**CNC plasma cutting table for full sheets**

**Who and why**
- Small steel fabricators, duct makers and repair shops buy it through regional dealers, who install it and keep it running.
- They now cut by hand or send sheets out.
- 200 machines a year.

**What it must do**
- Cut anywhere on a steel sheet of 1500 x 3000 mm, up to 20 mm thick.
- Travel at 133 mm/s (8 m/min), reached within 0.1 s.
- Cut parts true to ±0.5 mm over a metre.
- Find the surface of bare, painted or rusty sheet, and hold cutting height over a warped one.
- Lift the torch tip at least 80 mm clear of the thickest sheet.
- Survive a torch running into a tipped-up part.

**What it must fit**
- Machine torch with a 35 mm barrel, 100 A, three 8 mm air hoses at 8 bar; up to 4 kg in all at the torch. The customer supplies plasma source and compressor.
- Wall socket, 220 V 50 Hz, at most 1000 W.
- Floor space of 4.2 x 2.7 m for the table and everything that moves on it.
- Workshop floors up to 20 mm out of level.
- Sheet support 650 to 850 mm above the floor, for loading by hand or forklift.
- Under 600 kg without plasma source.

**Surroundings and safety**
- Sparks, slag, metal dust, and electrical noise from the arc.
- One stop button at the controls ends motion and arc; releasing it restarts nothing. The torch must not drop when power fails.
- The controls stay put when someone leans on them with 250 N.
- Dealers change worn parts with hand tools.

**The maker**
- A machine builder with machining, sheet-metal, welding and assembly shops; regional suppliers of castings, forgings, extrusions, mouldings, gears, heat treatment, coatings and circuit boards; and the usual catalogues of machine and electrical parts.

---

**What moves, and what stands still**

The heaviest sheet weighs 1.5 x 3 x 0.02 m³ x 7850 = 707 kg, while a torch weighs a few kilograms. So the sheet lies still. A moving bed under a fixed bridge would also need about 6 m of floor, and I have 4.2. That leaves an arm from one side or a gantry on two. For the same beam and load, an arm sags sixteen times as much as a beam supported at both ends. My beam is an 80 x 160 aluminium profile on edge. With 200 N of carriage in the middle of 1900 mm it sags 0.12 mm, counting only its top and bottom skins; as an arm it would sag 1.9 mm. The gantry wins.

The frame uses the same profile: two side beams 3660 long, six legs and three cross members. A welded steel frame would need rail seats milled over 3.5 m after welding. Here the rails are screwed to nut strips in the slots. The first rail of each pair is set with a dial gauge, and the second is tightened as its blocks run along it. Steel sleeves in the legs carry the M12 bolts' clamping force, so the hollow profile isn't crushed. M16 feet still have 27 mm of adjustment with full thread in their plates.

**A bed that is meant to be cut up**

The sheet rests on a bed of 22 slats of 4 mm S235, 160 apart, with teeth so that the jet meets little metal. Each slat under the sheet carries about 370 N. Two carriers would leave it spanning 1380 mm and sagging up to 8.5 mm, so I add a third in the middle. There the slat is 18 mm deep over its notch, and 0.247 N/mm x 690² / 8 on 216 mm³ gives 68 MPa. The carriers are 10 mm plate on edge. The middle line bears 1.33 N/mm over 1660 mm, which is about 120 MPa in the 48 mm left under the slots. Under the thickest sheet it sags 3 to 7 mm; the torch follows the sheet's height but stays upright, so a slope of 3.2 x 7 / 1660 shifts the lower edge of a 20 mm cut by up to 0.27 mm. The accuracy test must include that. Slats lift out by hand.

**Driving both sides**

A 25 mm ball screw 3.4 m long whirls near 360 rpm even with one end held fast, and with a 10 mm lead it would have to turn at 800. Rack and pinion has no such limit. One motor on one side would put 126 N x 0.93 m = 117 N m of yaw on the gantry at each start, so each side gets its own.

I estimate 95 kg of moving mass. With the carriage at one end, the heavier side accelerates some 57 kg at 1.33 m/s², which takes 76 N before friction. A 1.9 N m stepper straight on a 30 mm pinion gives 127 N at best and 63 N at half torque, which is too little. A 16 to 48 tooth belt triples that to 190 N lasting, and about 360 N at peak. One motor turn moves 31.4 mm, so full speed is 255 rpm and 3200 microsteps give 0.01 mm.

Backlash would show in every corner, so the drive plate swings and a spring presses the pinion into the rack. The pivot lies on the pitch line, so the driving force doesn't turn the plate. The spring's 112 N acts on 102 mm against 48, which is 238 N at the teeth; at peak they push apart with 360 x tan 20° = 131 N. The price is that the teeth must never run dry. They need MoS2 grease every 40 hours.

The X axis uses the same drive unit, upright on a shelf behind the carriage. Y rails and racks sit on the outer faces of the side beams, away from slag and loading, with the rack's teeth facing down. The Y rails are size 20, with two blocks 280 apart on each; the X rails are size 15.

**The torch and its collisions**

The lifter has 120 mm of stroke on a 10 x 2 ball screw. A 30 W DC motor at 1500 rpm gives 50 mm/s, and a current limit holds it to 300 N. Four kilograms put 0.012 N m on the screw; the motor's brake holds 0.2.

If the torch snags, both Y drives can push with 720 N, 254 mm below the slide's middle: 183 N m, against about 200 that the two Z blocks bear. That is too close to rely on. So the torch hangs in a bought mount that gives at 50 N, lifts by 8 or tips by 15°, and opens a switch. The same mount finds painted sheet: the torch touches, lifts, and the switch reports the height. Bare sheet is found by electrical contact, through slat tips left unpainted. During the cut, arc voltage sets the height. At its lowest the tip is 6 mm below the slats, within the mount's lift.

**Cables, and where the controls go**

The gantry's covers sweep 200 mm outside the frame on both sides, and the torch passes the front end. A control box on the frame would be in the way, so the controls stand in a pedestal of 1.5 mm sheet with a filtered fan and a closed floor. Unanchored, it tips at about 32 N, so each foot has a sole for an M8 floor anchor. Right at the table's front corner, it would leave only 3 mm to the left cover at the end of its travel. The gantry can push with 720 N, and 500 mm is the gap that ISO 13854 asks for a body. So the pedestal stands 544 mm outside the left cover, and the trunk cable crosses that gap on the floor. It is 18 mm thick and lies where people walk and sheets come in, so the dealer must cover it there with a cable ramp that bears a forklift, screwed to the floor. Walls and posts must keep at least 500 mm from everything that moves on the table.

One trunk cable runs to a terminal box under the left beam. From there two drag chains of 33 links serve gantry and carriage, with a divider between the torch's lines and the shielded control cables. Steel screens keep sparks off the Y chain. At the right end of the stroke the X chain's bend and three links before it stand past its tray, which keeps the tray short. They put 2.3 N m on link stops that bear 8.

The stop button drops a self-holding contactor that feeds the motors, torch relay and valves. Only the start button brings it back.

**Making 200 a year**

At this number I avoid dies and patterns. Legs and cross members are sawn profile, with their holes made in jigs; the long beams are only sawn. Most other load-bearing parts of gantry and lifter are 6061 plate or flat bar, milled or sawn, with their holes square to a face. Slats, carriers and covers are laser-cut; the covers are folded, and those at the gantry's ends welded. The three drives share one set of parts. Shafts are turned from C45 and ground at the seats. Rails, racks, pinions, belts, motors, screw, chains, torch and most electrics are bought. The X rails' 50 mm hole pitch has to be drilled to order.

The frame goes up as three trestles, then side beams with rails and racks, then the bed. Drives are built and tensioned on the bench. Uprights, bridge, carriage and lifter follow, then covers, torch and chains. The left cover has an open notch, so it slides off past the cables. For service, backing off the spring's nuts slackens the pinion, and holes behind each drive reach the belt's screws.

**Check against the brief**

- Sheet area: met; 1543 x 3140 mm between buffers. Across the sheet the limit switches leave at least 27 mm to spare.
- 20 mm sheet: met, at about 120 MPa in the carriers, whose steel yields at 235.
- Speed and 0.1 s start: met on force, with over 100 N a side left for friction.
- ±0.5 mm over a metre: to be tested. There are no encoders, so lost steps go unnoticed. That stays open: before release, either the force left at full speed is measured and proves enough, or steppers and drivers with encoders replace these.
- Surface finding and height holding: to be tested. Thin painted sheet dips between the slats before the mount gives; that dip has to be worked out for each thickness and distance from the slats, and allowed for in the controller.
- Clearance: met, 91 mm over a 20 mm sheet at the upper limit switch.
- Collision: not shown. The mount gives at 50 N, but at 15° the tip, 36 mm below its pivot, has moved only 9.3 mm. Braking at 1.33 m/s² takes 6.7, which leaves switch and controller about 20 ms, and a hit 10 mm higher leaves them none. The mount must become one that lets the torch go altogether; then it is to be tested at full speed.
- Torch, hoses and 4 kg: met; the clamp is bored 35 mm, the valves take 8 mm hose and 10 bar, and 4 kg is 39 N of the lifter's lasting 250.
- Power: met; the two supplies deliver about 460 W at most, which leaves 540 of the 1000 W for their losses.
- Floor space: met, about 3.81 x 2.44 m including hoses and chain loop. The 500 mm to walls and posts comes on top, which makes about 4.8 x 3.4 m between them; the pedestal and whoever works at it need their room beside that.
- Uneven floor: met, 27 mm.
- Loading height: met, 737 mm; from the side, the sheet must pass over beams 53 mm higher. Forks can't set it down on the slats, so a forklift needs a lifting beam to hang it from; buyers have yet to be asked whether they have one.
- Mass: met, about 480 kg by estimate.
- Sparks, dust and arc noise: to be tested. Screens, wipers, filter and shielded cables guard against them, but the greased racks lie open; they need covers, or brushes ahead of the pinions, which aren't in the model yet.
- Stop and power failure: met by circuit and brake; to be proved on the first machine.
- 250 N on the controls: met only when anchored, at about 430 N an anchor.
- Hand tools: met for slats, belts, racks, rails and torch, and by spare assemblies for the bearings of the drives and of the lifter's screw. Those are pressed in, and changing one alone needs a press. So the maker stocks the drives' pinion spindle, and the lifter's screw with its slide and bearing blocks, with the bearings already pressed in. Both are held by screws, and the 33 mm pinion comes out through the drive plate's 38 mm bore. Each assembly costs more than a bearing.

design.py (build123d, millimetres) builds the pieces and their assembly, and ends with product, the parts list, where each made piece names the folder of its shop programs. Its other words: bodies: what moves as one, the first standing still; joins: how the copies of a body hold; joints: a tree, each at 0 in the pose drawn; stops: copies that meet at the end of a range; loops: pins that close a linkage; couples: gears, screws, belts and cables; springs: their two ends; cables: drawn only; order: each copy with the way it comes from, and how far; show: about six seconds of the product at work; carries: the load of its use; yearly: how many are made in a year; spec: the ratings, loads, sizes and flows of such a product; drives: what moves each axis; tools: tool points with their payload; tolerances: datums, sizes and fits that matter, by piece. Part 1 of 6:

FILE: design.py
"""Table-type CNC plasma cutter, 1500 x 3000 mm: a gantry on a frame of slotted aluminium profile, with its control pedestal."""

import math
from functools import cache

from build123d import *


PX, NX, PY, NY, PZ, NZ = (1, 0, 0), (-1, 0, 0), (0, 1, 0), (0, -1, 0), (0, 0, 1), (0, 0, -1)
UP, DOWN = (Align.CENTER, Align.CENTER, Align.MIN), (Align.CENTER, Align.CENTER, Align.MAX)
BOTH = (-1, 1)

# Metric coarse threads and their holes
PITCH = {3: 0.5, 4: 0.7, 5: 0.8, 6: 1.0, 8: 1.25, 12: 1.75, 16: 2.0}
TAP_DRILL = {3: 2.5, 4: 3.3, 5: 4.2, 6: 5.0, 8: 6.8, 12: 10.2, 16: 14.0}
CLEARANCE = {3: 3.4, 4: 4.5, 5: 5.5, 6: 6.6, 8: 9.0, 12: 13.5}
COUNTERBORE = {3: 6.5, 4: 8.5, 5: 9.5, 6: 11.0}
COUNTERSINK = 2.24  # head of ISO 10642 over its thread
LEAD_IN, SEAT_PRESS = 0.5, 0.02  # chamfer at seats and shaft ends; how much tighter than its ring a bearing seat in aluminium is
SHEET, SHEET_R, SEAM = 1.5, 1.5, 0.05  # covers and pedestal: thickness, inside bend radius, gap at a weld

# Profile 80 x 160, slot 8 at a pitch of 40
PROFILE_W, PROFILE_H, PROFILE_R = 80, 160, 3
SLOTS_NARROW, SLOTS_WIDE = (-20, 20), (-60, -20, 20, 60)
SLOT_W, SLOT_LIP, SLOT_ROOM, SLOT_KNEE, SLOT_FLOOR, SLOT_DEPTH = 8.2, 4.5, 20, 7, 10, 12.2
PROFILE_WALL, HUB_W, CORE_M = 3, 17, 12  # inside of the section
CORES_TAPPED = [(x, y) for x in SLOTS_NARROW for y in (SLOTS_WIDE[0], SLOTS_WIDE[-1])]

# Frame
FRAME_L, FRAME_HALF, FRAME_TOP = 3660, 920, 790
SIDE_X, SIDE_Z, SIDE_LOW = FRAME_HALF - PROFILE_W / 2, FRAME_TOP - PROFILE_H / 2, FRAME_TOP - PROFILE_H
LEG_Y = (170, FRAME_L / 2, FRAME_L - 170)
CROSS_L, CROSS_Z = 2 * (FRAME_HALF - PROFILE_W), SIDE_LOW - PROFILE_W / 2
FOOT_M, FOOT_D, FOOT_H, FOOT_NUT, FOOT_STUD, FOOT_PLATE_T = 16, 70, 24, 8, 50, 15
LEG_LOW = FOOT_H + FOOT_NUT + FOOT_PLATE_T
LEG_L = SIDE_LOW - LEG_LOW
BRACKET, BRACKET_T, BRACKET_RIB, BRACKET_HOLE = 80, 6, 4, 45
END_CAP_T = 3
LEG_WASHER = (13, 37, 3)  # ISO 7093; it bridges the slot, so that the bolt's head doesn't bend the lips
LEG_SLEEVE, LEG_SLEEVE_HOLE = (13, 18, PROFILE_W - 0.4), 18.5  # each bolt clamps the leg by 0.4, and then bears on a steel tube, so that it can't crush it
SPARK_L, SPARK_OVER, SPARK_UNDER, SPARK_LIP, SPARK_SCREWS = 748, 15, 250, 15, (-300, 0, 300)  # screens between the cut and the Y chain
SPARK_Y, SPARK_Z = [LEG_Y[1] + y for y in (-455, 455, 1205)], SIDE_Z + SLOTS_WIDE[0]

# Bed
SLAT_L, SLAT_T, SLAT_H, SLAT_TOP = 1600, 4, 62, 737
SLAT_TOOTH, SLAT_VALLEY, SLAT_TIP, SLAT_NOTCH = 80, 35, 4, 9
SLAT_FIRST, SLAT_PITCH, SLATS_A_CARRIER = 75, 160, 11
CARRIER_X = (-690, 0, 690)
CARRIER_L, CARRIER_T, CARRIER_H, CARRIER_END, SLOT_PLAY = 1740, 10, 64, 20, 0.7  # in two lengths
CARRIER_FOOT_L, CARRIER_FOOT_W, CARRIER_FOOT_T, CARRIER_BOLTS = 106, 44, 6, 70
CARRIER_FEET_Y = (LEG_Y[0] - 20, LEG_Y[1] - 60, LEG_Y[1] + 20, LEG_Y[2] + 20)
CARRIER_LOW = SIDE_LOW + CARRIER_FOOT_T
CARRIER_STUDS_Y, CARRIER_STUD_Z = (1720, 1890), 660  # earth studs on the left carriers; the slats' tips and notches and the carriers' slots are left bare

# Profile rails: rail width, height, waist; its screw, counterbore and depth; length, pitch and number of holes;
# block height, gap under it, width, length, steel length, holes along and across, their depth
Y_RAIL = dict(w=20, h=17.5, waist=14.6, m=5, head=9.5, sink=8.5, length=3500, pitch=60, count=58, top=30, gap=4.6, wide=44, long=77.5, steel=50.5, along=36, across=32, deep=6)
X_RAIL = dict(w=15, h=15, waist=11, m=4, head=7.5, sink=5.3, length=1840, pitch=50, count=37, top=28, gap=4.3, wide=34, long=61.4, steel=39.4, along=26, across=26, deep=5)  # drilled to order; stock rail has a pitch of 60
Z_RAIL = dict(X_RAIL, length=184, pitch=60, count=3)  # its two blocks bear 200 N m; the Y drives can put 183 on them
# Of each pair of long rails, the first is set straight with a dial gauge, and the second is tightened as the blocks run along it
STRIP_W, STRIP_T = 12, 6  # nut strips under the rails
Y_RAIL_Z = SIDE_Z + SLOTS_WIDE[1]

# Racks and pinions, module 1.5, 20 degrees. They run without backlash, so they must not run dry: MoS2 grease is brushed on at assembly and every 40 hours
MODULE, PRESSURE, BACKLASH, PINION_TEETH = 1.5, 20, 0.1, 20
TOOTH, PINION_R = math.pi * MODULE, MODULE * PINION_TEETH / 2
RACK_W, RACK_BACK, RACK_END = 20, 8, 18  # square section; from the screws to its back; from the last screw to its end
RACK_LINE = RACK_W - RACK_BACK - MODULE  # from the screws to the pitch line
RACKS = {"Rack": (224, 5), "Y tail rack": (103, 3), "X tail rack": (160, 4)}  # teeth, screws
Y_RACK_RUN, X_RACK_RUN = ("Rack", "Rack", "Rack", "Y tail rack"), ("Rack", "X tail rack")
Y_RACK_Z = SIDE_Z + SLOTS_WIDE[3]
PINION_Z = Y_RACK_Z - RACK_LINE - PINION_R

# End stops, buffers and limit switches
STOP_L, STOP_W, STOP_T, STOP_SUNK, Y_STOP_FACE, X_STOP_FACES = 60, 30, 21, 1, 50, (-868, 908)
Y_STOP_Z = Y_RAIL_Z + SLOTS_NARROW[0]  # the Y switches lie level with the middle of their stops, clear of the steel rail
BUFFER_D, BUFFER_L = 15, 15
Z_BUFFER_D, Z_BUFFER_L = 10, 12  # hard enough to stop the slide before its nut's screws or its rail blocks meet a bearing block
SENSOR_W, SENSOR_L, SENSOR_HOLES, SENSOR_GAP = 8, 40, (4, 12), 1  # the switches pass in front of the stops, at a gap that the rail blocks keep

# Gantry; y is measured from the middle of the uprights
GANTRY_Y = FRAME_L / 2
BEAM_L, BEAM_LOW, BEAM_FRONT = 2000, 1030, -95
BEAM_Z, BEAM_TOP, BEAM_BACK = BEAM_LOW + PROFILE_H / 2, BEAM_LOW + PROFILE_H, BEAM_FRONT + PROFILE_W
BEAM_SLOTS_Y = [BEAM_FRONT + PROFILE_W / 2 + s for s in SLOTS_NARROW]
X_RAILS_Z = (BEAM_Z + SLOTS_WIDE[0], BEAM_Z + SLOTS_WIDE[3])
UPRIGHT_X, UPRIGHT_T, UPRIGHT_HALF, UPRIGHT_LOW = FRAME_HALF + Y_RAIL["top"], 15, 200, 640
SADDLE_T, SADDLE_IN, SADDLE_WAIST, SADDLE_SEAT, SADDLE_KNEE, SADDLE_BOLTS = 15, 105, (-42, 20), 50, 52, (-28, 35)
UPRIGHT_H = BEAM_LOW - SADDLE_T - UPRIGHT_LOW
SADDLE_SCREWS = (-82, -22, 52, 128)
GUSSET_T, GUSSET_H, GUSSET_TIP, GUSSET_SCREWS = 12, 90, 4, (30, 60)
GUSSET_Y = UPRIGHT_HALF - PROFILE_W / 2
# A second gusset stands in the cover, under the beam's end. It takes the corner's 90 N m on an arm of 39, with 2.3 kN in its screw
BEAM_GUSSET_Y, BEAM_GUSSET_W, BEAM_GUSSET_H, BEAM_GUSSET_SCREW = BEAM_FRONT + PROFILE_W / 2, SADDLE_SEAT - UPRIGHT_T, 75, 24
Y_BLOCKS, WIRE_HOLE = (-140, 140), (185, 85)
HOLDER_L, HOLDER_W, HOLDER_H, HOLDER_Y, HOLDER_Z, HOLDER_SCREWS, HOLDER_STUD = 30, 24, 26, 180, 653, (-7, 7), 18.5
Y_SENSOR_FROM = 181
Y_TRAVEL = GANTRY_Y - Y_STOP_FACE - HOLDER_Y - HOLDER_L / 2 - BUFFER_L
SPLITTER_Y, SPLITTER_Z, SPLITTER_HOLES, GANTRY_EARTH = 50, 300, 70, (-20, 335)

# Gantry end covers; x from the upright's inner face, z from its lower edge
COVER_W, COVER_TANGENT, COVER_STEP = 170, 130, 505
COVER_FRONT_LOW, COVER_FRONT_HIGH, COVER_CREASES = -203, -130, (165, 280)
CAP_IN, CAP_OUT, CAP_LOW, CAP_TOP, CAP_BACK = -42, 55, 385, 555, 25
SKIN_TOP = COVER_STEP - SHEET - 0.5
COVER_SCREWS_UNDER, COVER_SCREWS_BEHIND = (-80, 80), (150, 330)
CABLE_ENTRY, NOTCH_DEEP, NOTCH_W = (50, -138), 85, 66  # the left cover's notch lets it slide off past the cables
EDGE_RUBBER, EDGE_GRIP = 1.5, 5

# Drive unit. Its x runs along the rack, y toward it, z along the pinion shaft from the carrying plate's far face
DRIVE_BASE, DRIVE_T, DRIVE_SWING = UPRIGHT_T, 15.9, 4
DRIVE_TOP = DRIVE_BASE + DRIVE_T
PIVOT, GUIDE, SHOULDER_D, SHOULDER_L = (-48, PINION_R), (48, 30), 8, 16
GUIDE_W, GUIDE_ENDS = 8.4, (-2.5, DRIVE_SWING)  # the pinion can follow the rack by 2 past its place, and leave it by 3.4
DRIVE_HALF, DRIVE_NOSE, DRIVE_WING, DRIVE_WINDOW, DRIVE_WINDOW_OFF = 62, 32, (5, 44), 48, -2
CARTRIDGE_D, CARTRIDGE_LOW, FLANGE_D, FLANGE_T, FLANGE_PCD, CARTRIDGE_LIP = 38, -8, 58, 5, 48, 24
BEARINGS = {"6001": (12, 17.1, 28, 8), "608": (8, 12.5, 22, 7), "626": (6, 10.2, 19, 6)}  # bore, inner ring, outside, width
SHAFT_D, _, BEARING_D, BEARING_W = BEARINGS["6001"]
PINION_FROM, PINION_TO, PINION_HUB, PINION_RECESS, COLLAR_D, BEARING_LOW, SPACER_L = -29, -11, -7, 4, 16, -4, 15
BEARING_HIGH = BEARING_LOW + BEARING_W + SPACER_L
CARTRIDGE_SEAT, CARTRIDGE_PLAY, SPACER_BORE, SHAFT_THREAD = BEARING_HIGH + BEARING_W + 0.2, 0.04, 12.2, 10
JOURNAL_FIT, HUB_FIT = SHAFT_D + 0.01, SHAFT_D - 0.02  # ground: tight in the bearings, and sliding in pinion and pulley
PULLEY_LOW, PULLEY_L = BEARING_HIGH + BEARING_W + SPACER_L, 28
SHAFT_START, SHAFT_END, END_WASHER_T = PINION_FROM + PINION_RECESS + 0.5, PULLEY_LOW + PULLEY_L - 0.5, 1.5
KEY_W, KEY_L, KEY_DEPTH, KEYS_AT = 4, 14, 2.5, (PINION_HUB - 8.5, PULLEY_LOW + 11)  # DIN 6885
CLIP_28, CLIP_22 = (29.4, 1.3, 1.2), (23, 1.1, 1)  # DIN 472: groove diameter and width, ring thickness
BELT_PITCH, BELT_W, BELT_TEETH, BELT_BACK, BELT_LAND, BIG_TEETH, SMALL_TEETH = 5, 15, 70, 1.17, 0.57, 48, 16  # HTD 5M
MOTOR_AT = 91.43  # centre distance of that belt
PULLEY_HUB, PULLEY_FLANGE, PINION_TURN = 8, 1.5, 45  # turned so, a gap of the pinion faces the rack
MOUNT_W, MOUNT_L, MOUNT_LEG, MOUNT_T, MOUNT_SCREWS, BELT_TAKE_UP, KEY_ACCESS = 84, 60, 12, 6, (36, 18), 3, 9
MOTOR_FACE = PULLEY_LOW + PULLEY_L + 2
MOTOR_W, MOTOR_L, MOTOR_HOLES, MOTOR_PILOT, MOTOR_SHAFT, MOTOR_FLANGE = 56.4, 76, 47.14, 38.1, 8, 5  # NEMA 23
SPRING_X, SPRING_D, SPRING_WIRE, SPRING_COILS, SPRING_L, SPRING_FREE = 54, 12, 1.8, 9, 33, 43  # 112 N, which is 240 N at the teeth
LUG_FROM, LUG_L, LUG_W, LUG_Y, LUG_SCREWS, LUG_STUD = 24, 40, 12, -56, (30, 42), 45  # the nuts back off by 14, which slackens the spring
SPRING_Z = DRIVE_BASE + 8

# Carriage and lifter; x from the carriage's middle, y from the carriage plate's front face, z from the floor
CARRIAGE_X, CARRIAGE_HALF, CARRIAGE_T, CARRIAGE_LOW, CARRIAGE_TOP = -240, 68, 12, 937, 1404
CARRIAGE_Y = GANTRY_Y + BEAM_FRONT - X_RAIL["top"] - CARRIAGE_T
X_BLOCKS = (-31, 31)
LIFTER_FRONT, HOOD_BACK, GUARD_BACK, GUARD_TOP, TOP_T = -65, 310, 157, 1022, 8
X_PINION_GAP = 4  # over the beam
SHELF_LOW = BEAM_TOP + X_PINION_GAP - PINION_FROM
SHELF_SCREWS, REAR_T, REAR_SCREWS, TOP_SCREWS = (-55, -20, 20, 55), 12, (-45, 45), (-18, 18)
X_PINION_Y = GANTRY_Y + BEAM_SLOTS_Y[1] - RACK_LINE - PINION_R - CARRIAGE_Y
HOOD_SCREWS_Y, COVER_SCREWS_Z, GUARD_SCREWS = (45, 285), (990, 1180, 1365), (-48, 48)
WINDOW_D, WINDOW_AT, REAR_WINDOW_D, REAR_WINDOW_AT = 26, (40, 1300), 40, (-40, 1362)
SHELF_WIRE_HOLE, TOP_WIRE_HOLE, WIRE_HOLE_D = (-37, 24), (18, 86), 10.5
BAR_FROM, BAR_TO, BAR_T, BAR_LOW, BAR_H, BAR_SCREWS, BAR_STUD = -93, 110, 23, 1101, 40, (-55, 55), 15  # buffer bar
BAR_STEP, BAR_STEP_FROM, X_SENSOR_OUT = X_RAIL["top"] - STOP_T - SENSOR_GAP, CARRIAGE_HALF + 2, 23  # the switches lie in a step at each end
CARRIAGE_EARTH, STRAP_EARTH = (0, 1378), (-46, 1250)  # on the plate's back and front
X_RANGE = (X_STOP_FACES[0] + BUFFER_L - BAR_FROM - CARRIAGE_X, X_STOP_FACES[1] - BUFFER_L - BAR_TO - CARRIAGE_X)
SENSE_W, SENSE_T, SENSE_L, SENSE_Z, SENSE_HOLES = 22, 19, 62, 1066, (-24, 24)  # sheet sensing module
VALVES_X, VALVE_Y, VALVE_HOLES, VALVE_BODY, VALVE_COIL, VALVE_BARB = (-36, 0, 36), 40, (-14, 14), (26, 40, 26), (30, 36, 34), 18

# Z axis but for the bar and the torch
Z_RANGE, Z_RAILS_X, Z_RAIL_MID, Z_AXIS = (-54, 66), (-39, 39), 1045, -24
RAIL_PIN_L, RAIL_PIN_OUT, RAIL_PINS_Z = 12, 3, (Z_RAIL_MID - 75, Z_RAIL_MID + 75)  # each rail is pushed against two pins
END_BLOCK_HALF, END_BLOCK_DEEP, END_BLOCK_SCREWS, END_BLOCK_DOWELS, Z_BUFFER_AT = 40, 39, (-26, 26), (-16, 16), (34, -10)
LOWER_T, UPPER_T, UPPER_LIP, UPPER_LIP_D, DOWEL_D, DOWEL_L = 13, 21, 3, 18, 4, 16
DOWEL_TIGHT, DOWEL_FREE, FLOATING_SEAT = DOWEL_D - 0.02, DOWEL_D + 0.03, BEARINGS["626"][2] + 0.02  # in the plate; in the blocks; the lower bearing slides
SLIDE_HALF, SLIDE_T, SLIDE_H, SLIDE_WING, SLIDE_BOSS = 58, 33, 46, 13, 42
LOWER_TOP = CARRIAGE_LOW + LOWER_T
SLIDE_LOW = LOWER_TOP + Z_BUFFER_L - Z_RANGE[0]
SLIDE_Z, SLIDE_TOP, SLIDE_FRONT = SLIDE_LOW + SLIDE_H / 2, SLIDE_LOW + SLIDE_H, -Z_RAIL["top"] - SLIDE_WING
UPPER_LOW = SLIDE_TOP + Z_RANGE[1] + Z_BUFFER_L
SCREW_D, SCREW_LEAD, SCREW_FOOT, SCREW_SHOULDER, SCREW_JOURNAL, SCREW_TAIL = 10, 2, LOWER_TOP - 1, UPPER_LOW + UPPER_LIP, 24, 11
LOWER_LIP, LOWER_LIP_D = SCREW_FOOT - BEARINGS["626"][3] - 0.5 - CARRIAGE_LOW, 17  # 0.5 under the lower bearing
NUT_D, NUT_L, NUT_FLANGE_D, NUT_FLANGE_T, NUT_FLATS = 18, 23, 35, 5, 22
NUT_HOLES = [(13.5 * math.cos(math.radians(a)), 13.5 * math.sin(math.radians(a))) for a in (30, 150, 210, 330)]
COUPLING_LOW, COUPLING_D, COUPLING_L = SCREW_SHOULDER + SCREW_JOURNAL + 1, 19, 25
Z_MOUNT_LOW, Z_MOUNT_T, Z_MOUNT_HALF, Z_MOUNT_DEEP, Z_MOUNT_SCREWS = COUPLING_LOW + COUPLING_L + 2, 12, 36, 45, (-28, 28)
Z_MOTOR_D, Z_MOTOR_L, Z_MOTOR_PILOT, Z_MOTOR_HOLES = 42, 120, 22, 23
Z_SENSOR_X, Z_SENSORS = SLIDE_HALF + SENSOR_W / 2, ((CARRIAGE_LOW + 1, 1), (UPPER_LOW + 12, -1))  # back end, and the way that it points
FLAG_T, FLAG_L, FLAG_H, FLAG_SCREWS = 8, 32, 30, [(SLIDE_FRONT + SLIDE_WING / 2, z) for z in (-5, 5)]  # passes 1 in front of the switches, and trips them 3 before the buffers
Z_BAR_W, Z_BAR_T, Z_BAR_LOW, Z_BAR_FIXINGS, Z_BAR_EARTH = 38, 12, 838, (-13, 13), SLIDE_LOW + 36
Z_BAR_SCREWS, Z_BAR_DOWELS = [(x, SLIDE_LOW + z) for x in Z_BAR_FIXINGS for z in (8, 26)], [(x, SLIDE_LOW + 17) for x in Z_BAR_FIXINGS]
TORCH_Y, TORCH_D, TORCH_TIP, TORCH_BARREL, TORCH_INLETS = -170, 35, 785, (27, 80), 130
ARM_H, ARM_L, ARM_T, ARM_SINK, ARM_SCREWS, ARM_DOWELS = 100, 75, 10, 6, (53, 83), (38, 68)  # the torch holder, of angle 100 x 75 x 10; heights from its underside
ARM_BACK = SLIDE_FRONT - Z_BAR_T - TORCH_Y  # from the torch's axis
# Anti-collision mount: at 50 N the torch lifts or tips in it, and opens a switch. The lift is more than the 6 that the tip can go below the slats
CRASH_D, CRASH_H, CRASH_LIFT, CRASH_TILT, CRASH_TWIST, CRASH_TAB, CRASH_SCREWS = 86, 26, 8, 15, 5, (66, 14), [(-10, 56), (10, 56)]
CRASH_BORE, CRASH_LIP, CRASH_BALL, CRASH_CENTRE, CRASH_NECK = 60, 3, 48, 9, 40  # its springs, centring notches and switch are left out
CLAMP_D, CLAMP_LOW, CLAMP_H, CLAMP_EAR, CLAMP_SCREW, CLAMP_SLIT = 50, 37, 14, (22, 37), 30, 2
LIFTER_BOARD, LIFTER_BOARD_Z, RELAY_BOARD, BOARD_T, BOARD_EDGE, STANDOFF, SOCKET_H = (110, 60), 1365, (110, 80), 1.6, 5, 8, 7
LIFTER_SOCKETS = {"multicore": (-14, 21), "motor": (30, 21), "CRASH": (12, 1), **{name: (12 * k - 39, -22) for k, name in enumerate(("X-", "X+", "SHEET", "Z-", "Z+"))}, **{f"GAS{k + 1}": (10 * k + 20, -22) for k in range(3)}}
RELAY_SOCKETS = {"supply": (36, 32), "inputs": (-10, 32), "outputs": (-10, -32)}

# Drag chains, 25 x 57 inside
LINK, LINK_H, CHAIN_W, LINK_PLATE, LINK_BAR, LINK_PIN, LINKS_STRAIGHT, LINKS_BENT = 62.5, 42, 75, 4.5, 8.5, 12, 14, 5
LINKS, LINK_BEND, CHAIN_END_L = 2 * LINKS_STRAIGHT + LINKS_BENT, 180 / LINKS_BENT, 60
CHAIN_R = LINK / 2 / math.sin(math.pi / 2 / LINKS_BENT)
CHAIN_FOOT, CHAIN_END_H, CHAIN_WEB, CHAIN_END_HOLES = 22.5, 29.5, 6.5, [(-42, -18), (-42, 18)]  # from the end pins to the faces that the brackets are screwed on
COMB_L, COMB_TEETH, COMB_PITCH = 12, 6, 11  # the cables are tied to a comb on each end bracket
DIVIDER_AT, DIVIDER_T = 3.5, 2  # in each link, between the torch's lines and the control cables
CHAIN_RISE = CHAIN_FOOT + 2 * CHAIN_R + CHAIN_END_H  # from the tray's floor to the top of the moving end
TRAY_W, TRAY_H, TRAY_T = 100, 30, 3
X_CHAIN_X, X_CHAIN_Y, X_TRAY_FLOOR, X_TRAY_FROM, X_TRAY_TO = CARRIAGE_X + 55, GANTRY_Y + 220, CARRIAGE_TOP - CHAIN_RISE, -780, UPRIGHT_X + CAP_OUT
X_TRAY_TONGUE = 90  # over the right cover only the tray's floor runs on; at the end of the stroke three links stand out past it, with 2.3 N m on stops that bear 8
TRAY_BRACKETS_X, TRAY_FLANGE, TRAY_HOLE, TRAY_SCREWS = (-760, 50, 860), 36, 23, (-30, 30)
CHAIN_ARM_T, CHAIN_ARM_L = 6, 190
Y_CHAIN_X, Y_TRAY_FLOOR = -FRAME_HALF - 57, UPRIGHT_LOW - SHEET - CHAIN_ARM_T - CHAIN_RISE
Y_TRAY_FROM, Y_TRAY_TO, Y_TRAY_X = 1520, 3570, -FRAME_HALF - TRAY_W / 2
Y_TRAY_BOLTS = [y + s for y in LEG_Y[1:] for s in (SLOTS_WIDE[0], SLOTS_WIDE[3])]

# Where the trunk and the plasma source meet the machine
BOX_Y, BOX_SIZE, BOX_HOLES, BOX_FLOOR = 1380, (80, 250, 100), [(-20, -100), (20, 100)], 6  # terminal box, under the left side beam
GLAND_L, TRUNK_GLAND_L = 20, 28
GLAND_D, LIFTER_GLAND_D = 19, 24  # M16 for cables to 10, and M20 for the lifter's
GLANDS = dict(zip(("right motor", "lifter", "X motor", "left motor", "earth", "Y switches", "frame earth", "arc voltage"),
                  [(x, z) for z in (-20, -50, -80) for x in (25, 0, -25)[::-1 if z > -80 else 1]]))
PLUG_AT, PLUG_D, PLUG_L, PLUG_SCREWS = (Y_CHAIN_X - 16, 1600), 36, 110, (-18, 18)  # the torch's central plug, parked in the tray
ARC_BOX, ARC_BOX_Z, ARC_BOX_EAR, ARC_BOX_HOLES = (60, 76, 35), 470, 3, [(-20, -47), (20, 47)]  # arc voltage divider, on the middle leg
FRAME_EARTH_Z = 360

# Trunk cable's P-clips
P_CLIP_D = 18  # diameter of the cable, pipe or hose that it holds
P_CLIP_W = 15  # width of the steel band
P_CLIP_T = 1  # thickness of the band
P_CLIP_LINER = 1.8  # thickness of the rubber under the band
P_CLIP_BEND = 1.5  # inner radius of the upper leg's bend
P_CLIP_HOLE = 6.4  # screw hole
P_CLIP_HX = 17.0  # from the bundle's axis to the screw
P_CLIP_END = 24.5  # from the bundle's axis to the legs' end
P_CLIP_RUN = 7.85  # straight rubber on the lower leg
P_CLIP_ARC = 296  # how far the rubber goes round the loop
P_CLIP_WIDE = 17.4  # width over the rubber
P_CLIP_AXIS, P_CLIP_LEGS = P_CLIP_D / 2 + P_CLIP_LINER + P_CLIP_T, 2 * P_CLIP_T + 0.2
LEG_CLIPS_Z, BEAM_CLIPS_Y = (130, 420), (480, 780, 1080)

# Pedestal; x from its middle, y from its front. It stands 544 outside the gantry's left cover, which leaves room for a body; anchored to the floor, it is counted with the frame
PEDESTAL_AT, PEDESTAL_HALF, PEDESTAL_D, PEDESTAL_H = (-1850, -240), 185, 280, 1035
LEDGE_Z, LEDGE_D, SLOPE_TO, PEDESTAL_FLANGE = 935, 55, 190, 32
PEDESTAL_FOOT_H, PEDESTAL_FOOT = 55, (25, 50)
TAB_W, TAB_T, TAB_HOLE = 28, 3, 17  # a sole in each foot takes an M8 floor anchor; unanchored, the pedestal tips at 32 N
PEDESTAL_FIT, SILL_TOP, HEAD_LOW = 2, 150, 945  # how far floor and top stand inside the walls' outer faces
SIDE_HOLES, SIDE_HOLE_D = [(170, 615), (170, 275)], 60  # spare cable entries, plugged
PANEL_W, PANEL_H, PANEL_T, PANEL_BODY, PANEL_SCREWS = 290, 158, 10, (256, 132, 40), (138, 55)
BUTTONS_X, BUTTON_Y, BUTTON_HOLE = (-140, 20, 140), 27, 22.5
DOOR_HALF, DOOR_LOW, DOOR_TOP, DOOR_DEEP, DOOR_GAP = 166, 137, 958, 14, 0.5
GASKET_W, GASKET_PRESS = 10, 0.3  # foam 20 thick, drawn as the shut door squeezes it: to 12.5 at the sides, and to 14.5 at sill and head
HINGES_Z, HINGE_D, HINGE_L, HINGE_OFF, LOCK_AT, LOCK_D, LOCK_L = (260, 830), 10, 30, (12.5, 6.5), (124, 550), 19, 16
KEEPER_AT, DOOR_EARTH = (-173, HINGES_Z[1] + HINGE_L + 7), (-130, 430)  # a screw over the upper hinge keeps the door from being lifted off
MOUNTING_HALF, MOUNTING_LOW, MOUNTING_TOP, MOUNTING_T, BUSH_L = 150, 165, 875, 2, 15
BUSHES = [(x, z) for x in (-138, 138) for z in (MOUNTING_LOW + 12, MOUNTING_TOP - 12)]
FAN_W, FAN_T, FAN_HOLES, VENTS_Z = 120, 25, 105, (330, 850)  # the fan draws in through the door's lower filter; the air leaves through the upper one
FILTER_W, FILTER_WALL, MAT_D, MAT_T = 125, 3, 112, 10
CONNECTOR_AT, CONNECTOR_CUT, CONNECTOR_HOLES = (60, 100), (86, 35), (103, 32)
INLET_AT, INLET_CUT, INLET_HOLES, EARTH_AT = (-100, 105), (27.5, 20), 40, (-130, 120)  # IEC 60320 C14
# Units on the mounting plate: width, height, depth, and the places of their middles
UNITS = {"Motor supply": (115, 215, 30, [(-80, 310)]), "Control supply": (97, 129, 30, [(40, 270)]), "Mains filter": (44, 85, 30, [(122, 255)]),
         "Stepper driver": (34, 118, 76, [(-120, 640), (-70, 640), (-20, 640)]), "Height controller": (100, 120, 45, [(80, 640)])}
CLINCH = {3: (4.2, 6.3, 1.5), 4: (5.4, 7.9, 2)}  # self-clinching nuts: hole, body, its height
UNIT_EAR, UNIT_STEP = 6, (12, 10)  # from a unit's case to its screws; the step that takes its terminal strip
DIN_Z, DIN_L, DIN_SCREWS, RELAY_BOARD_Z = 495, 280, (-130, 130), 795
DIN_UNITS = {"Breaker": (36, 82, 68, -95), "Contactor": (45, 77, 85, -40), "Terminal row": (104, 48, 45, 55)}  # width, height, depth, x


# ---------------------------------------------------------------- features that many pieces share

def seat(point, normal, along=None):
    """A place whose z points along the normal, and whose x points along."""
    return Location(Plane(origin=point, z_dir=normal, x_dir=along or (PY if abs(normal[0]) > 0.9 else PX)))


def block(x0, x1, y0, y1, z0, z1, mode=Mode.ADD):
    with Locations((min(x0, x1), min(y0, y1), min(z0, z1))):
        Box(abs(x1 - x0), abs(y1 - y0), abs(z1 - z0), align=Align.MIN, mode=mode)


def rod(d, z0, z1, mode=Mode.ADD):
    with Locations((0, 0, min(z0, z1))):
        Cylinder(d / 2, abs(z1 - z0), align=UP, mode=mode)


def seat_bore(d, z0, z1):
    """A bore on the z axis, with a lead-in at its upper mouth."""
    rod(d, z0, z1, Mode.SUBTRACT)
    with Locations((0, 0, z1)):
        Cone(d / 2, d / 2 + LEAD_IN, LEAD_IN, align=DOWN, mode=Mode.SUBTRACT)


def drilled(d, normal, points, depth):
    """Holes that start at the points of a face with that normal."""
    with Locations(*[seat(p, normal) for p in points]):
        Cylinder(d / 2, depth, align=DOWN, mode=Mode.SUBTRACT)


def tapped(m, normal, points, depth, through=False):
    drilled(m, normal, points, depth)
    if not through:
        drilled(TAP_DRILL[m], normal, points, depth + 2.5 * PITCH[m])


def counterbored(m, normal, points, depth, bore):
    drilled(CLEARANCE[m], normal, points, depth)
    drilled(COUNTERBORE[m], normal, points, bore)


def countersunk(m, normal, points, depth, sunk=0):
    drilled(CLEARANCE[m], normal, points, depth)
    with Locations(*[seat(p, normal) for p in points]):
        Cone(m / 2, COUNTERSINK * m / 2 + sunk, (COUNTERSINK - 1) * m / 2 + sunk, align=DOWN, mode=Mode.SUBTRACT)


def grid(xs, ys, zs):
    return [(x, y, z) for x in xs for y in ys for z in zs]


def pair(distance):
    return (-distance / 2, distance / 2)


def row(count, pitch):
    return [(k - (count - 1) / 2) * pitch for k in range(count)]


def corner(sketch, *points):
    return [sketch.vertices().sort_by_distance((*p, 0))[0] for p in points]


def bent(points, t=SHEET, r=SHEET_R):
    """The section of a bent sheet: the points run along one face, and the metal lies to their left."""
    line = [Vector(*p) for p in points]
    ways = [(b - a).normalized() for a, b in zip(line, line[1:])]
    left = [Vector(-w.Y, w.X) for w in ways]
    other = [line[0] + left[0] * t, *(p + (m + n) * (t / (1 + m.dot(n))) for p, m, n in zip(line[1:], left, left[1:])), line[-1] + left[-1] * t]
    with BuildSketch() as section:
        Polygon(*line, *other[::-1], align=None)
        for k in range(1, len(line) - 1):
            outside = ways[k - 1].cross(ways[k]).Z > 0
            fillet(corner(section, tuple(line[k])[:2]), r + t * outside)
            fillet(corner(section, tuple(other[k])[:2]), r + t * (not outside))
    return section.sketch


def turned(*points):
    """A half section (radius, z), ready to be revolved about z."""
    with BuildSketch(Plane.XZ) as half:
        Polygon(*points, align=None)
    return half.sketch


@cache
def profile_section():
    slot = [(SLOT_W / 2, 0), (SLOT_W / 2, -SLOT_LIP), (SLOT_ROOM / 2, -SLOT_LIP), (SLOT_ROOM / 2, -SLOT_KNEE), (SLOT_FLOOR / 2, -SLOT_DEPTH)]
    wall = [(SLOT_ROOM / 2 + PROFILE_WALL, 0), (SLOT_ROOM / 2 + PROFILE_WALL, -SLOT_KNEE - PROFILE_WALL / 2), (SLOT_FLOOR / 2, -SLOT_DEPTH - 1.5 * PROFILE_WALL)]
    mouths = [Location((x, s * PROFILE_H / 2), 90 - 90 * s) for x in SLOTS_NARROW for s in BOTH] + [Location((s * PROFILE_W / 2, y), -90 * s) for y in SLOTS_WIDE for s in BOTH]
    cores = [(x, y) for x in SLOTS_NARROW for y in SLOTS_WIDE]
    with BuildSketch() as rooms:
        Rectangle(PROFILE_W - 2 * SLOT_LIP, PROFILE_H - 2 * SLOT_LIP)
        with Locations(*mouths):
            Polygon(*[(-x, y) for x, y in wall], *wall[::-1], align=None, mode=Mode.SUBTRACT)
        with Locations(*cores):
            RectangleRounded(HUB_W, HUB_W, 1, mode=Mode.SUBTRACT)
        with Locations(*[(0, y) for y in SLOTS_WIDE[1:3]]):
            Rectangle(PROFILE_W / 2, PROFILE_WALL, mode=Mode.SUBTRACT)
    with BuildSketch() as section:
        RectangleRounded(PROFILE_W, PROFILE_H, PROFILE_R)
        add([f for f in rooms.faces() if f.area > 100], mode=Mode.SUBTRACT)
        with Locations(*mouths):
            Polygon(*[(-x, y) for x, y in slot], *slot[::-1], align=None, mode=Mode.SUBTRACT)
        with Locations(*cores):
            Circle(TAP_DRILL[CORE_M] / 2, mode=Mode.SUBTRACT)
    return section.sketch


def rail_section(rail, play=0.0):
    w, n, h = rail["w"] / 2 + play, rail["waist"] / 2 + play, rail["h"]
    half = [(w, -play), (w, h * 0.45), (n, h * 0.58), (n, h * 0.68), (w, h * 0.8), (w, h * 0.95 + play), (w - h * 0.05, h + play)]
    with BuildSketch(Plane.YZ) as section:
        Polygon(*half, *[(-y, z) for y, z in half[::-1]], align=None)
    return section.sketch


def rail_holes(rail):
    return row(rail["count"], rail["pitch"])


def rack_length(name):
    return RACKS[name][0] * TOOTH


def rack_holes(name):
    count = RACKS[name][1]
    return [rack_length(name) / 2 + x for x in row(count, (rack_length(name) - 2 * RACK_END) / (count - 1))]


def board_holes(size):
    return [(x, y) for x in pair(size[0] - 2 * BOARD_EDGE) for y in pair(size[1] - 2 * BOARD_EDGE)]


def unit_holes(name):
    return [(x, z + s * (UNITS[name][1] / 2 + UNIT_EAR)) for x, z in UNITS[name][3] for s in BOTH]


def swung(point, angle):
    """Where a point of the drive plate comes to when the plate turns about its pivot."""
    moved = (Vector(*point) - Vector(*PIVOT)).rotate(Axis.Z, angle) + Vector(*PIVOT)
    return (moved.X, moved.Y)


def cover_outline():
    with BuildSketch(Plane.XZ) as outline:
        with BuildLine():
            Polyline((CAP_OUT, SKIN_TOP), (CAP_OUT, CAP_TOP), (CAP_IN, CAP_TOP), (CAP_IN, CAP_LOW), (0, CAP_LOW), (0, -SHEET), (COVER_W, -SHEET), (COVER_W, COVER_TANGENT))
            TangentArc((COVER_W, COVER_TANGENT), (CAP_OUT, SKIN_TOP), tangent=(0, 1))
        make_face()
        fillet(corner(outline, (COVER_W, -SHEET)), SHEET_R + SHEET)
    return outline.sketch


def cable_notch(grown=0.0):
    with BuildSketch() as notch:
        RectangleRounded(2 * (NOTCH_DEEP + grown), NOTCH_W + 2 * grown, 10 + grown)
    return Pos(Y=CABLE_ENTRY[1]) * notch.sketch


def front_line(back=0.0):
    """The cover's front from the side, top to bottom, moved back by so much."""
    low, high = COVER_CREASES
    drop = back * math.tan(math.atan2(COVER_FRONT_HIGH - COVER_FRONT_LOW, high - low) / 2)
    return [(COVER_FRONT_HIGH + back, CAP_TOP), (COVER_FRONT_HIGH + back, high - drop), (COVER_FRONT_LOW + back, low - drop), (COVER_FRONT_LOW + back, -SHEET)]


SLOPE = Vector(0, SLOPE_TO - LEDGE_D, PEDESTAL_H - LEDGE_Z).normalized()
SLOPE_SEAT = seat((0, (LEDGE_D + SLOPE_TO) / 2, (LEDGE_Z + PEDESTAL_H) / 2), (0, -SLOPE.Z, SLOPE.Y))


# ---------------------------------------------------------------- frame and bed

@cache
def make_side_beam():
    with BuildPart() as beam:
        extrude(profile_section(), FRAME_L)
    return beam.part


LEG_BOLTS = grid([PROFILE_W / 2], (SLOTS_WIDE[0], SLOTS_WIDE[3]), [LEG_L - PROFILE_W / 2 + s for s in SLOTS_NARROW])
LEG_THREAD, CROSS_THREAD = 24, 34


@cache
def make_leg():
    with BuildPart() as leg:
        extrude(profile_section(), LEG_L)
        drilled(LEG_SLEEVE_HOLE, PX, LEG_BOLTS, PROFILE_W)
        drilled(CORE_M, NZ, [(x, y, 0) for x, y in CORES_TAPPED], LEG_THREAD)
    return leg.part


@cache
def make_leg_sleeve():
    bore, outside, length = LEG_SLEEVE
    with BuildPart() as sleeve:
        rod(outside, 0, length)
        rod(bore, 0, length, Mode.SUBTRACT)
    return sleeve.part


@cache
def make_cross_member():
    with BuildPart() as member:
        extrude(profile_section(), CROSS_L)
        drilled(CORE_M, NZ, [(x, y, 0) for x, y in CORES_TAPPED], CROSS_THREAD)
        drilled(CORE_M, PZ, [(x, y, CROSS_L) for x, y in CORES_TAPPED], CROSS_THREAD)
    return member.part


@cache
def make_foot_plate():
    with BuildPart() as plate:
        with BuildSketch():
            RectangleRounded(PROFILE_W, PROFILE_H, PROFILE_R)
        extrude(amount=FOOT_PLATE_T)
        countersunk(CORE_M, NZ, [(x, y, 0) for x, y in CORES_TAPPED], FOOT_PLATE_T)
        tapped(FOOT_M, NZ, [(0, 0, 0)], FOOT_PLATE_T, through=True)
    return plate.part


@cache
def make_slat():
    valley = SLAT_H - SLAT_VALLEY
    teeth = [p for x in row(SLAT_L // SLAT_TOOTH, -SLAT_TOOTH) for p in ((x + SLAT_TIP / 2, SLAT_H), (x - SLAT_TIP / 2, SLAT_H), (x - SLAT_TOOTH / 2, valley))]
    with BuildPart() as slat:
        with BuildSketch():
            Polygon((-SLAT_L / 2, 0), (SLAT_L / 2, 0), (SLAT_L / 2, valley), *teeth, align=None)
            with Locations(*[(x, 0) for x in CARRIER_X]):
                Rectangle(CARRIER_T + 4 * SLOT_PLAY, 2 * SLAT_NOTCH, mode=Mode.SUBTRACT)
        extrude(amount=SLAT_T)
    return slat.part


@cache
def make_slat_carrier():
    floor = SLAT_TOP - SLAT_H + SLAT_NOTCH - CARRIER_LOW
    with BuildPart() as carrier:
        with BuildSketch():
            Rectangle(CARRIER_L, CARRIER_H, align=Align.MIN)
            with Locations(*[(CARRIER_END + k * SLAT_PITCH, floor) for k in range(SLATS_A_CARRIER)]):
                Rectangle(SLAT_T + SLOT_PLAY, CARRIER_H, align=(Align.CENTER, Align.MIN), mode=Mode.SUBTRACT)
        extrude(amount=CARRIER_T)
    return carrier.part


@cache
def make_carrier_foot():
    with BuildPart() as foot:
        with BuildSketch():
            RectangleRounded(CARRIER_FOOT_L, CARRIER_FOOT_W, 4)
            with GridLocations(CARRIER_BOLTS, 1, 2, 1):
                SlotOverall(CLEARANCE[8] + 2, CLEARANCE[8], rotation=90, mode=Mode.SUBTRACT)
        extrude(amount=CARRIER_FOOT_T)
    return foot.part


@cache
def make_spark_screen():
    """Hangs on the side beam's inner face, which is x = 0; its lip throws the slag inward."""
    with BuildPart() as screen:
        extrude(Plane.XZ * bent([(0, SPARK_OVER), (0, -SPARK_UNDER), (SPARK_LIP, -SPARK_UNDER - SPARK_LIP)]), SPARK_L / 2, both=True)
        drilled(CLEARANCE[6], PX, grid([SHEET], SPARK_SCREWS, [0]), SHEET)
    return screen.part


def nut_strip(rail):
    with BuildPart() as strip:
        Box(rail["length"], STRIP_W, STRIP_T, align=DOWN)
        tapped(rail["m"], PZ, grid(rail_holes(rail), [0], [0]), STRIP_T, through=True)
    return strip.part


@cache
def make_y_nut_strip():
    return nut_strip(Y_RAIL)


@cache
def make_x_nut_strip():
    return nut_strip(X_RAIL)


@cache
def make_end_stop():
    with BuildPart() as stop:
        Box(STOP_W, STOP_L, STOP_T, align=UP)
        countersunk(6, PZ, grid([0], SLOTS_NARROW, [STOP_T]), STOP_T, STOP_SUNK)
    return stop.part


def tray_section():
    with BuildSketch() as section:
        Rectangle(TRAY_W, TRAY_H, align=(Align.CENTER, Align.MIN))
        with Locations((0, TRAY_T)):
            Rectangle(TRAY_W - 2 * TRAY_T, TRAY_H, align=(Align.CENTER, Align.MIN), mode=Mode.SUBTRACT)
    return section.sketch


Y_TRAY_BOLT_Z, KEY_HOLE = 17, 12.5


@cache
def make_y_chain_tray():
    bolts = [y - Y_TRAY_FROM for y in Y_TRAY_BOLTS]
    with BuildPart() as tray:
        extrude(Plane.XZ * tray_section(), Y_TRAY_TO - Y_TRAY_FROM, dir=PY)
        drilled(CLEARANCE[6], PX, grid([TRAY_W / 2], bolts, [Y_TRAY_BOLT_Z]), TRAY_T)
        drilled(KEY_HOLE, NX, grid([-TRAY_W / 2], bolts, [Y_TRAY_BOLT_Z]), TRAY_T)
        drilled(CLEARANCE[5], NZ, [(Y_CHAIN_X - Y_TRAY_X - y, GANTRY_Y - Y_TRAY_FROM + x, 0) for x, y in CHAIN_END_HOLES], TRAY_T)
        drilled(CLEARANCE[5], NZ, [(PLUG_AT[0] - Y_TRAY_X, PLUG_AT[1] - Y_TRAY_FROM + y, 0) for y in PLUG_SCREWS], TRAY_T)
    return tray.part


# ---------------------------------------------------------------- gantry

@cache
def make_gantry_beam():
    with BuildPart() as beam:
        extrude(profile_section(), BEAM_L)
    return beam.part


Y_BLOCK_SCREWS = [(y + a, Y_RAIL_Z - UPRIGHT_LOW + b) for y in Y_BLOCKS for a in pair(Y_RAIL["along"]) for b in pair(Y_RAIL["across"])]
Y_SENSOR_SCREWS = [s * (Y_SENSOR_FROM + h) for s in BOTH for h in SENSOR_HOLES]
MOUNT_HOLES = [(s * MOUNT_SCREWS[0], t * MOUNT_SCREWS[1]) for s in BOTH for t in BOTH]
HOLDER_HOLES = [s * HOLDER_Y + h for s in BOTH for h in HOLDER_SCREWS]


@cache
def make_upright():
    """One piece for both sides: it has the drive's holes either way round."""
    t, axis = UPRIGHT_T, PINION_Z - UPRIGHT_LOW
    with BuildPart() as upright:
        with BuildSketch() as outline:
            Polygon((UPRIGHT_HALF, 0), (UPRIGHT_HALF, UPRIGHT_H), (COVER_FRONT_HIGH + 3, UPRIGHT_H), *front_line(3)[1:3], (-UPRIGHT_HALF, 0), align=None)
            fillet(corner(outline, front_line(3)[1]), 20)
        extrude(amount=t)
        drilled(DRIVE_WINDOW, PZ, [(0, axis + DRIVE_WINDOW_OFF, t)], t)
        drilled(KEY_ACCESS, PZ, [(x, axis + MOTOR_AT + y, t) for x, y in MOUNT_HOLES], t)  # to the screws that set the belt
        drilled(WIRE_HOLE_D, PZ, grid([s * WIRE_HOLE[0] for s in BOTH], [WIRE_HOLE[1]], [t]), t)
        drilled(CLEARANCE[5], PZ, [(x, y, t) for x, y in Y_BLOCK_SCREWS] + grid(HOLDER_HOLES, [HOLDER_Z - UPRIGHT_LOW], [t]), t)
        drilled(CLEARANCE[6], PZ, grid([GUSSET_Y], [UPRIGHT_H - d for d in GUSSET_SCREWS], [t]), t)
        tapped(6, PZ, grid([BEAM_GUSSET_Y], [UPRIGHT_H - d for d in GUSSET_SCREWS], [t]), t, through=True)
        tapped(6, PZ, [(s * x, axis + y, t) for s in BOTH for x, y in (PIVOT, GUIDE)], t, through=True)
        tapped(5, PZ, [(s * x, axis + LUG_Y, t) for s in BOTH for x in LUG_SCREWS], t, through=True)
        tapped(4, PZ, [(SPLITTER_Y + x, SPLITTER_Z, t) for x in pair(SPLITTER_HOLES)], t, through=True)
        tapped(6, PZ, [(*GANTRY_EARTH, t)], t, through=True)
        tapped(3, PZ, grid(Y_SENSOR_SCREWS, [Y_STOP_Z - UPRIGHT_LOW], [t]), t, through=True)
        tapped(8, PY, grid(SADDLE_SCREWS, [UPRIGHT_H], [t / 2]), 18)
        tapped(5, NY, grid(COVER_SCREWS_UNDER, [0], [t / 2]), 14)
        tapped(5, PX, grid([UPRIGHT_HALF], COVER_SCREWS_BEHIND, [t / 2]), 12)
    return upright.part


INTO_GUSSETS = [(-d, GUSSET_Y) for d in GUSSET_SCREWS] + [(UPRIGHT_T + BEAM_GUSSET_SCREW, BEAM_GUSSET_Y)]


def saddle(mirrored):
    """Its seat for the beam lies under the cover's cap, on upright and beam gusset; its rear wing reaches in over the other gusset."""
    inner, outer = SADDLE_WAIST
    nooks = (outer, BEAM_BACK), (inner, SADDLE_KNEE)
    with BuildPart() as plate:
        with BuildSketch() as outline:
            Polygon((inner, BEAM_FRONT), (SADDLE_SEAT, BEAM_FRONT), (SADDLE_SEAT, BEAM_BACK), nooks[0], (outer, UPRIGHT_HALF), (-SADDLE_IN, UPRIGHT_HALF), (-SADDLE_IN, GUSSET_Y - GUSSET_T), nooks[1], align=None)
            fillet(corner(outline, *nooks), 8)
        extrude(amount=SADDLE_T)
        countersunk(8, PZ, grid([UPRIGHT_T / 2], SADDLE_SCREWS, [SADDLE_T]), SADDLE_T)
        countersunk(6, PZ, [(x, y, SADDLE_T) for x, y in INTO_GUSSETS], SADDLE_T)
        drilled(CLEARANCE[8], PZ, grid(SADDLE_BOLTS, BEAM_SLOTS_Y, [SADDLE_T]), SADDLE_T)
        if mirrored:
            mirror(about=Plane.YZ, mode=Mode.REPLACE)
    return plate.part


@cache
def make_right_saddle():
    return saddle(False)


@cache
def make_left_saddle():
    return saddle(True)


@cache
def make_gusset():
    with BuildPart() as web:
        with BuildSketch():
            Polygon((0, 0), (SADDLE_IN, 0), (SADDLE_IN, GUSSET_TIP), (GUSSET_TIP, GUSSET_H), (0, GUSSET_H), align=None)
        extrude(amount=GUSSET_T / 2, both=True)
        tapped(6, NY, grid(GUSSET_SCREWS, [0], [0]), 17)
        tapped(6, NX, grid([0], GUSSET_SCREWS, [0]), 17)
    return web.part


@cache
def make_beam_gusset():
    with BuildPart() as web:
        block(0, BEAM_GUSSET_W, 0, BEAM_GUSSET_H, *pair(GUSSET_T))
        tapped(6, NY, [(BEAM_GUSSET_SCREW, 0, 0)], 17)
        drilled(CLEARANCE[6], NX, grid([0], GUSSET_SCREWS, [0]), BEAM_GUSSET_W)
    return web.part


@cache
def make_buffer_holder():
    with BuildPart() as holder:
        Box(HOLDER_L, HOLDER_W, HOLDER_H, align=UP)
        tapped(5, NZ, grid(HOLDER_SCREWS, [0], [0]), 11)
        tapped(4, PX, [(HOLDER_L / 2, 0, HOLDER_STUD)], 11)
    return holder.part


def cover_front(mirrored):
    with BuildPart() as front:
        extrude(Plane.YZ * bent(front_line()), COVER_W + 1, both=True)
        extrude(cover_outline(), 2 * UPRIGHT_HALF, both=True, mode=Mode.INTERSECT)
        if mirrored:
            mirror(about=Plane.YZ, mode=Mode.REPLACE)
    return front.part


def cover_back(mirrored):
    """The cap's roof, the step behind it and the rear wall, in one strip."""
    back = UPRIGHT_HALF + SHEET
    with BuildPart() as strip:
        extrude(Plane.YZ * bent([(back, -SHEET), (back, COVER_STEP), (CAP_BACK, COVER_STEP), (CAP_BACK, CAP_TOP), (COVER_FRONT_HIGH + SHEET + SEAM, CAP_TOP)]), COVER_W + 1, both=True)
        extrude(cover_outline(), 2 * UPRIGHT_HALF, both=True, mode=Mode.INTERSECT)
        drilled(CLEARANCE[5], PY, grid([UPRIGHT_T / 2], [back], COVER_SCREWS_BEHIND), SHEET)
        if mirrored:
            mirror(about=Plane.YZ, mode=Mode.REPLACE)
    return strip.part

def cover_skin(mirrored):
    """The floor and the rolled outer wall."""
    run, rise = COVER_W - CAP_OUT, SKIN_TOP - COVER_TANGENT
    radius = (run**2 + rise**2) / (2 * run)
    centre = Vector(COVER_W - radius, COVER_TANGENT)
    inner_end = centre + (Vector(CAP_OUT, SKIN_TOP) - centre) * (1 - SHEET / radius)
    with BuildPart() as skin:
        with BuildSketch(Plane.XZ) as section:
            with BuildLine():
                Polyline((COVER_W - SHEET, COVER_TANGENT), (COVER_W - SHEET, 0), (0, 0), (0, -SHEET), (COVER_W, -SHEET), (COVER_W, COVER_TANGENT))
                TangentArc((COVER_W, COVER_TANGENT), (CAP_OUT, SKIN_TOP), tangent=(0, 1))
                TangentArc((COVER_W - SHEET, COVER_TANGENT), inner_end, tangent=(0, 1))
                Line(inner_end, (CAP_OUT, SKIN_TOP))
            make_face()
            fillet(corner(section, (COVER_W, -SHEET)), SHEET_R + SHEET)
            fillet(corner(section, (COVER_W - SHEET, 0)), SHEET_R)
        extrude(amount=2 * UPRIGHT_HALF, both=True)
        with BuildSketch(Plane.YZ):
            edge = front_line(SHEET + SEAM)
            Polygon(*edge[:3], (edge[3][0], -10), (UPRIGHT_HALF - SEAM, -10), (UPRIGHT_HALF - SEAM, CAP_TOP), align=None)
        extrude(amount=COVER_W + 1, both=True, mode=Mode.INTERSECT)
        with BuildSketch():  # open slots: the lower screws are only loosened
            with Locations(*[(0, y) for y in COVER_SCREWS_UNDER]):
                SlotCenterToCenter(UPRIGHT_T, CLEARANCE[5])
        extrude(amount=-SHEET, mode=Mode.SUBTRACT)
        if mirrored:
            extrude(cable_notch(), SHEET, dir=NZ, mode=Mode.SUBTRACT)
            mirror(about=Plane.YZ, mode=Mode.REPLACE)
    return skin.part


@cache
def make_right_cover_front():
    return cover_front(False)


@cache
def make_left_cover_front():
    return cover_front(True)


@cache
def make_right_cover_back():
    return cover_back(False)


@cache
def make_left_cover_back():
    return cover_back(True)


@cache
def make_right_cover_skin():
    return cover_skin(False)


@cache
def make_left_cover_skin():
    return cover_skin(True)


@cache
def make_cap_side():
    with BuildPart() as side:
        with BuildSketch() as outline:
            Rectangle(CAP_BACK - COVER_FRONT_HIGH - 2 * (SHEET + SEAM), CAP_TOP - SHEET - SKIN_TOP - 2 * SEAM, align=Align.MIN)
            fillet(corner(outline, (CAP_TOP, CAP_TOP)), SHEET_R)
        extrude(amount=SHEET)
    return side.part


TRAY_OUT = X_CHAIN_Y - GANTRY_Y - BEAM_BACK  # from the beam's back to the tray's middle
TRAY_UNDER = X_TRAY_FLOOR - TRAY_T - BEAM_Z  # the tray's underside over the beam's middle


@cache
def make_tray_bracket():
    t, low, tip = TRAY_T, -35, TRAY_OUT + TRAY_W / 2
    with BuildPart() as bracket:
        with BuildSketch(Plane.YZ):
            Polygon((2 * t, low), (30, low), (tip, TRAY_UNDER - 28), (tip, TRAY_UNDER - 2 * t), (2 * t, TRAY_UNDER - 2 * t), align=None)
        extrude(amount=t)
        extrude(Plane.XY.offset(low) * bent([(0, 3 * t), (0, 0), (TRAY_FLANGE, 0)], t, t), TRAY_UNDER - 2 * t - low, dir=PZ)
        extrude(Plane.XZ.offset(-tip) * bent([(TRAY_FLANGE, TRAY_UNDER), (0, TRAY_UNDER), (0, TRAY_UNDER - 3 * t)], t, t), TRAY_W, dir=NY)
        drilled(CLEARANCE[6], PY, grid([TRAY_HOLE], [t], SLOTS_NARROW), t)
        drilled(CLEARANCE[4], PZ, grid([TRAY_HOLE], [TRAY_OUT + y for y in TRAY_SCREWS], [TRAY_UNDER]), t)
    return bracket.part


@cache
def make_x_chain_tray():
    with BuildPart() as tray:
        extrude(Plane.YZ.offset(X_TRAY_FROM) * tray_section(), X_TRAY_TO - X_TRAY_FROM, dir=PX)
        block(X_TRAY_TO - X_TRAY_TONGUE, X_TRAY_TO, *pair(TRAY_W), TRAY_T, TRAY_H, Mode.SUBTRACT)
        countersunk(4, PZ, grid([x + TRAY_HOLE for x in TRAY_BRACKETS_X], TRAY_SCREWS, [TRAY_T]), TRAY_T)
        drilled(CLEARANCE[5], NZ, [(X_CHAIN_X + x, y, 0) for x, y in CHAIN_END_HOLES], TRAY_T)
    return tray.part


@cache
def make_chain_arm():
    with BuildPart() as arm:
        with BuildSketch():
            RectangleRounded(CHAIN_W, CHAIN_ARM_L, 6)
        extrude(amount=CHAIN_ARM_T)
        tapped(5, PZ, [(-y, x, CHAIN_ARM_T) for x, y in CHAIN_END_HOLES], CHAIN_ARM_T, through=True)
        countersunk(5, NZ, grid([-UPRIGHT_X - UPRIGHT_T / 2 - Y_CHAIN_X], COVER_SCREWS_UNDER, [0]), CHAIN_ARM_T)
    return arm.part


# ---------------------------------------------------------------- drive unit, three times

FLANGE_SCREWS = [(FLANGE_PCD / 2 * math.cos(math.radians(a)), FLANGE_PCD / 2 * math.sin(math.radians(a))) for a in (45, 135, 225, 315)]
MOUNT_SINK = 5.9


@cache
def make_drive_plate():
    """Swings on the pivot screw; the guide screw holds it flat and ends its swing."""
    low, high, end, half = *DRIVE_WING, MOTOR_AT + MOUNT_L / 2 + 2, MOUNT_W / 2 + 3
    right = [(DRIVE_NOSE, -DRIVE_NOSE), (DRIVE_NOSE, low), (DRIVE_HALF, low), (DRIVE_HALF, high), (half, high + 17), (half, end)]
    with BuildPart() as plate:
        with BuildSketch() as outline:
            Polygon(*right, *[(-x, y) for x, y in right[::-1]], align=None)
            fillet(corner(outline, *[(s * DRIVE_NOSE, -DRIVE_NOSE) for s in BOTH]), 24)
            fillet(corner(outline, *[(s * x, y) for s in BOTH for x, y in (right[1], *right[3:])]), 8)
            ends = [swung(GUIDE, a) for a in GUIDE_ENDS]
            SlotCenterPoint((Vector(*ends[0]) + Vector(*ends[1])) / 2, ends[1], GUIDE_W, mode=Mode.SUBTRACT)
            with Locations(*[(x, MOTOR_AT + y) for x, y in MOUNT_HOLES]):
                SlotCenterToCenter(BELT_TAKE_UP, CLEARANCE[5], rotation=90, mode=Mode.SUBTRACT)
        extrude(amount=DRIVE_T)
        seat_bore(CARTRIDGE_D, 0, DRIVE_T)
        with BuildSketch():
            with Locations(*[(x, MOTOR_AT + y) for x, y in MOUNT_HOLES]):
                SlotCenterToCenter(BELT_TAKE_UP, COUNTERBORE[5], rotation=90)
        extrude(amount=MOUNT_SINK, mode=Mode.SUBTRACT)
        drilled(SHOULDER_D + 0.03, PZ, [(*PIVOT, DRIVE_T)], DRIVE_T)
        tapped(4, PZ, [(x, y, DRIVE_T) for x, y in FLANGE_SCREWS], DRIVE_T, through=True)
        tapped(4, NY, [(SPRING_X, low, SPRING_Z - DRIVE_BASE)], 9)
    return plate.part


@cache
def make_bearing_cartridge():
    top, seat_top, (groove, width, _) = DRIVE_TOP + FLANGE_T, CARTRIDGE_SEAT, CLIP_28
    r, bore = (CARTRIDGE_D - CARTRIDGE_PLAY) / 2, (BEARING_D - SEAT_PRESS) / 2
    with BuildPart() as cartridge:
        revolve(turned((bore + LEAD_IN, CARTRIDGE_LOW), (r - 1, CARTRIDGE_LOW), (r, CARTRIDGE_LOW + 1), (r, DRIVE_TOP), (FLANGE_D / 2, DRIVE_TOP), (FLANGE_D / 2, top), (CARTRIDGE_LIP / 2, top),
                       (CARTRIDGE_LIP / 2, seat_top), (bore, seat_top), (bore, CARTRIDGE_LOW + LEAD_IN)), Axis.Z)
        rod(groove, BEARING_LOW - width, BEARING_LOW, Mode.SUBTRACT)
        drilled(CLEARANCE[4], PZ, [(x, y, top) for x, y in FLANGE_SCREWS], FLANGE_T)
    return cartridge.part
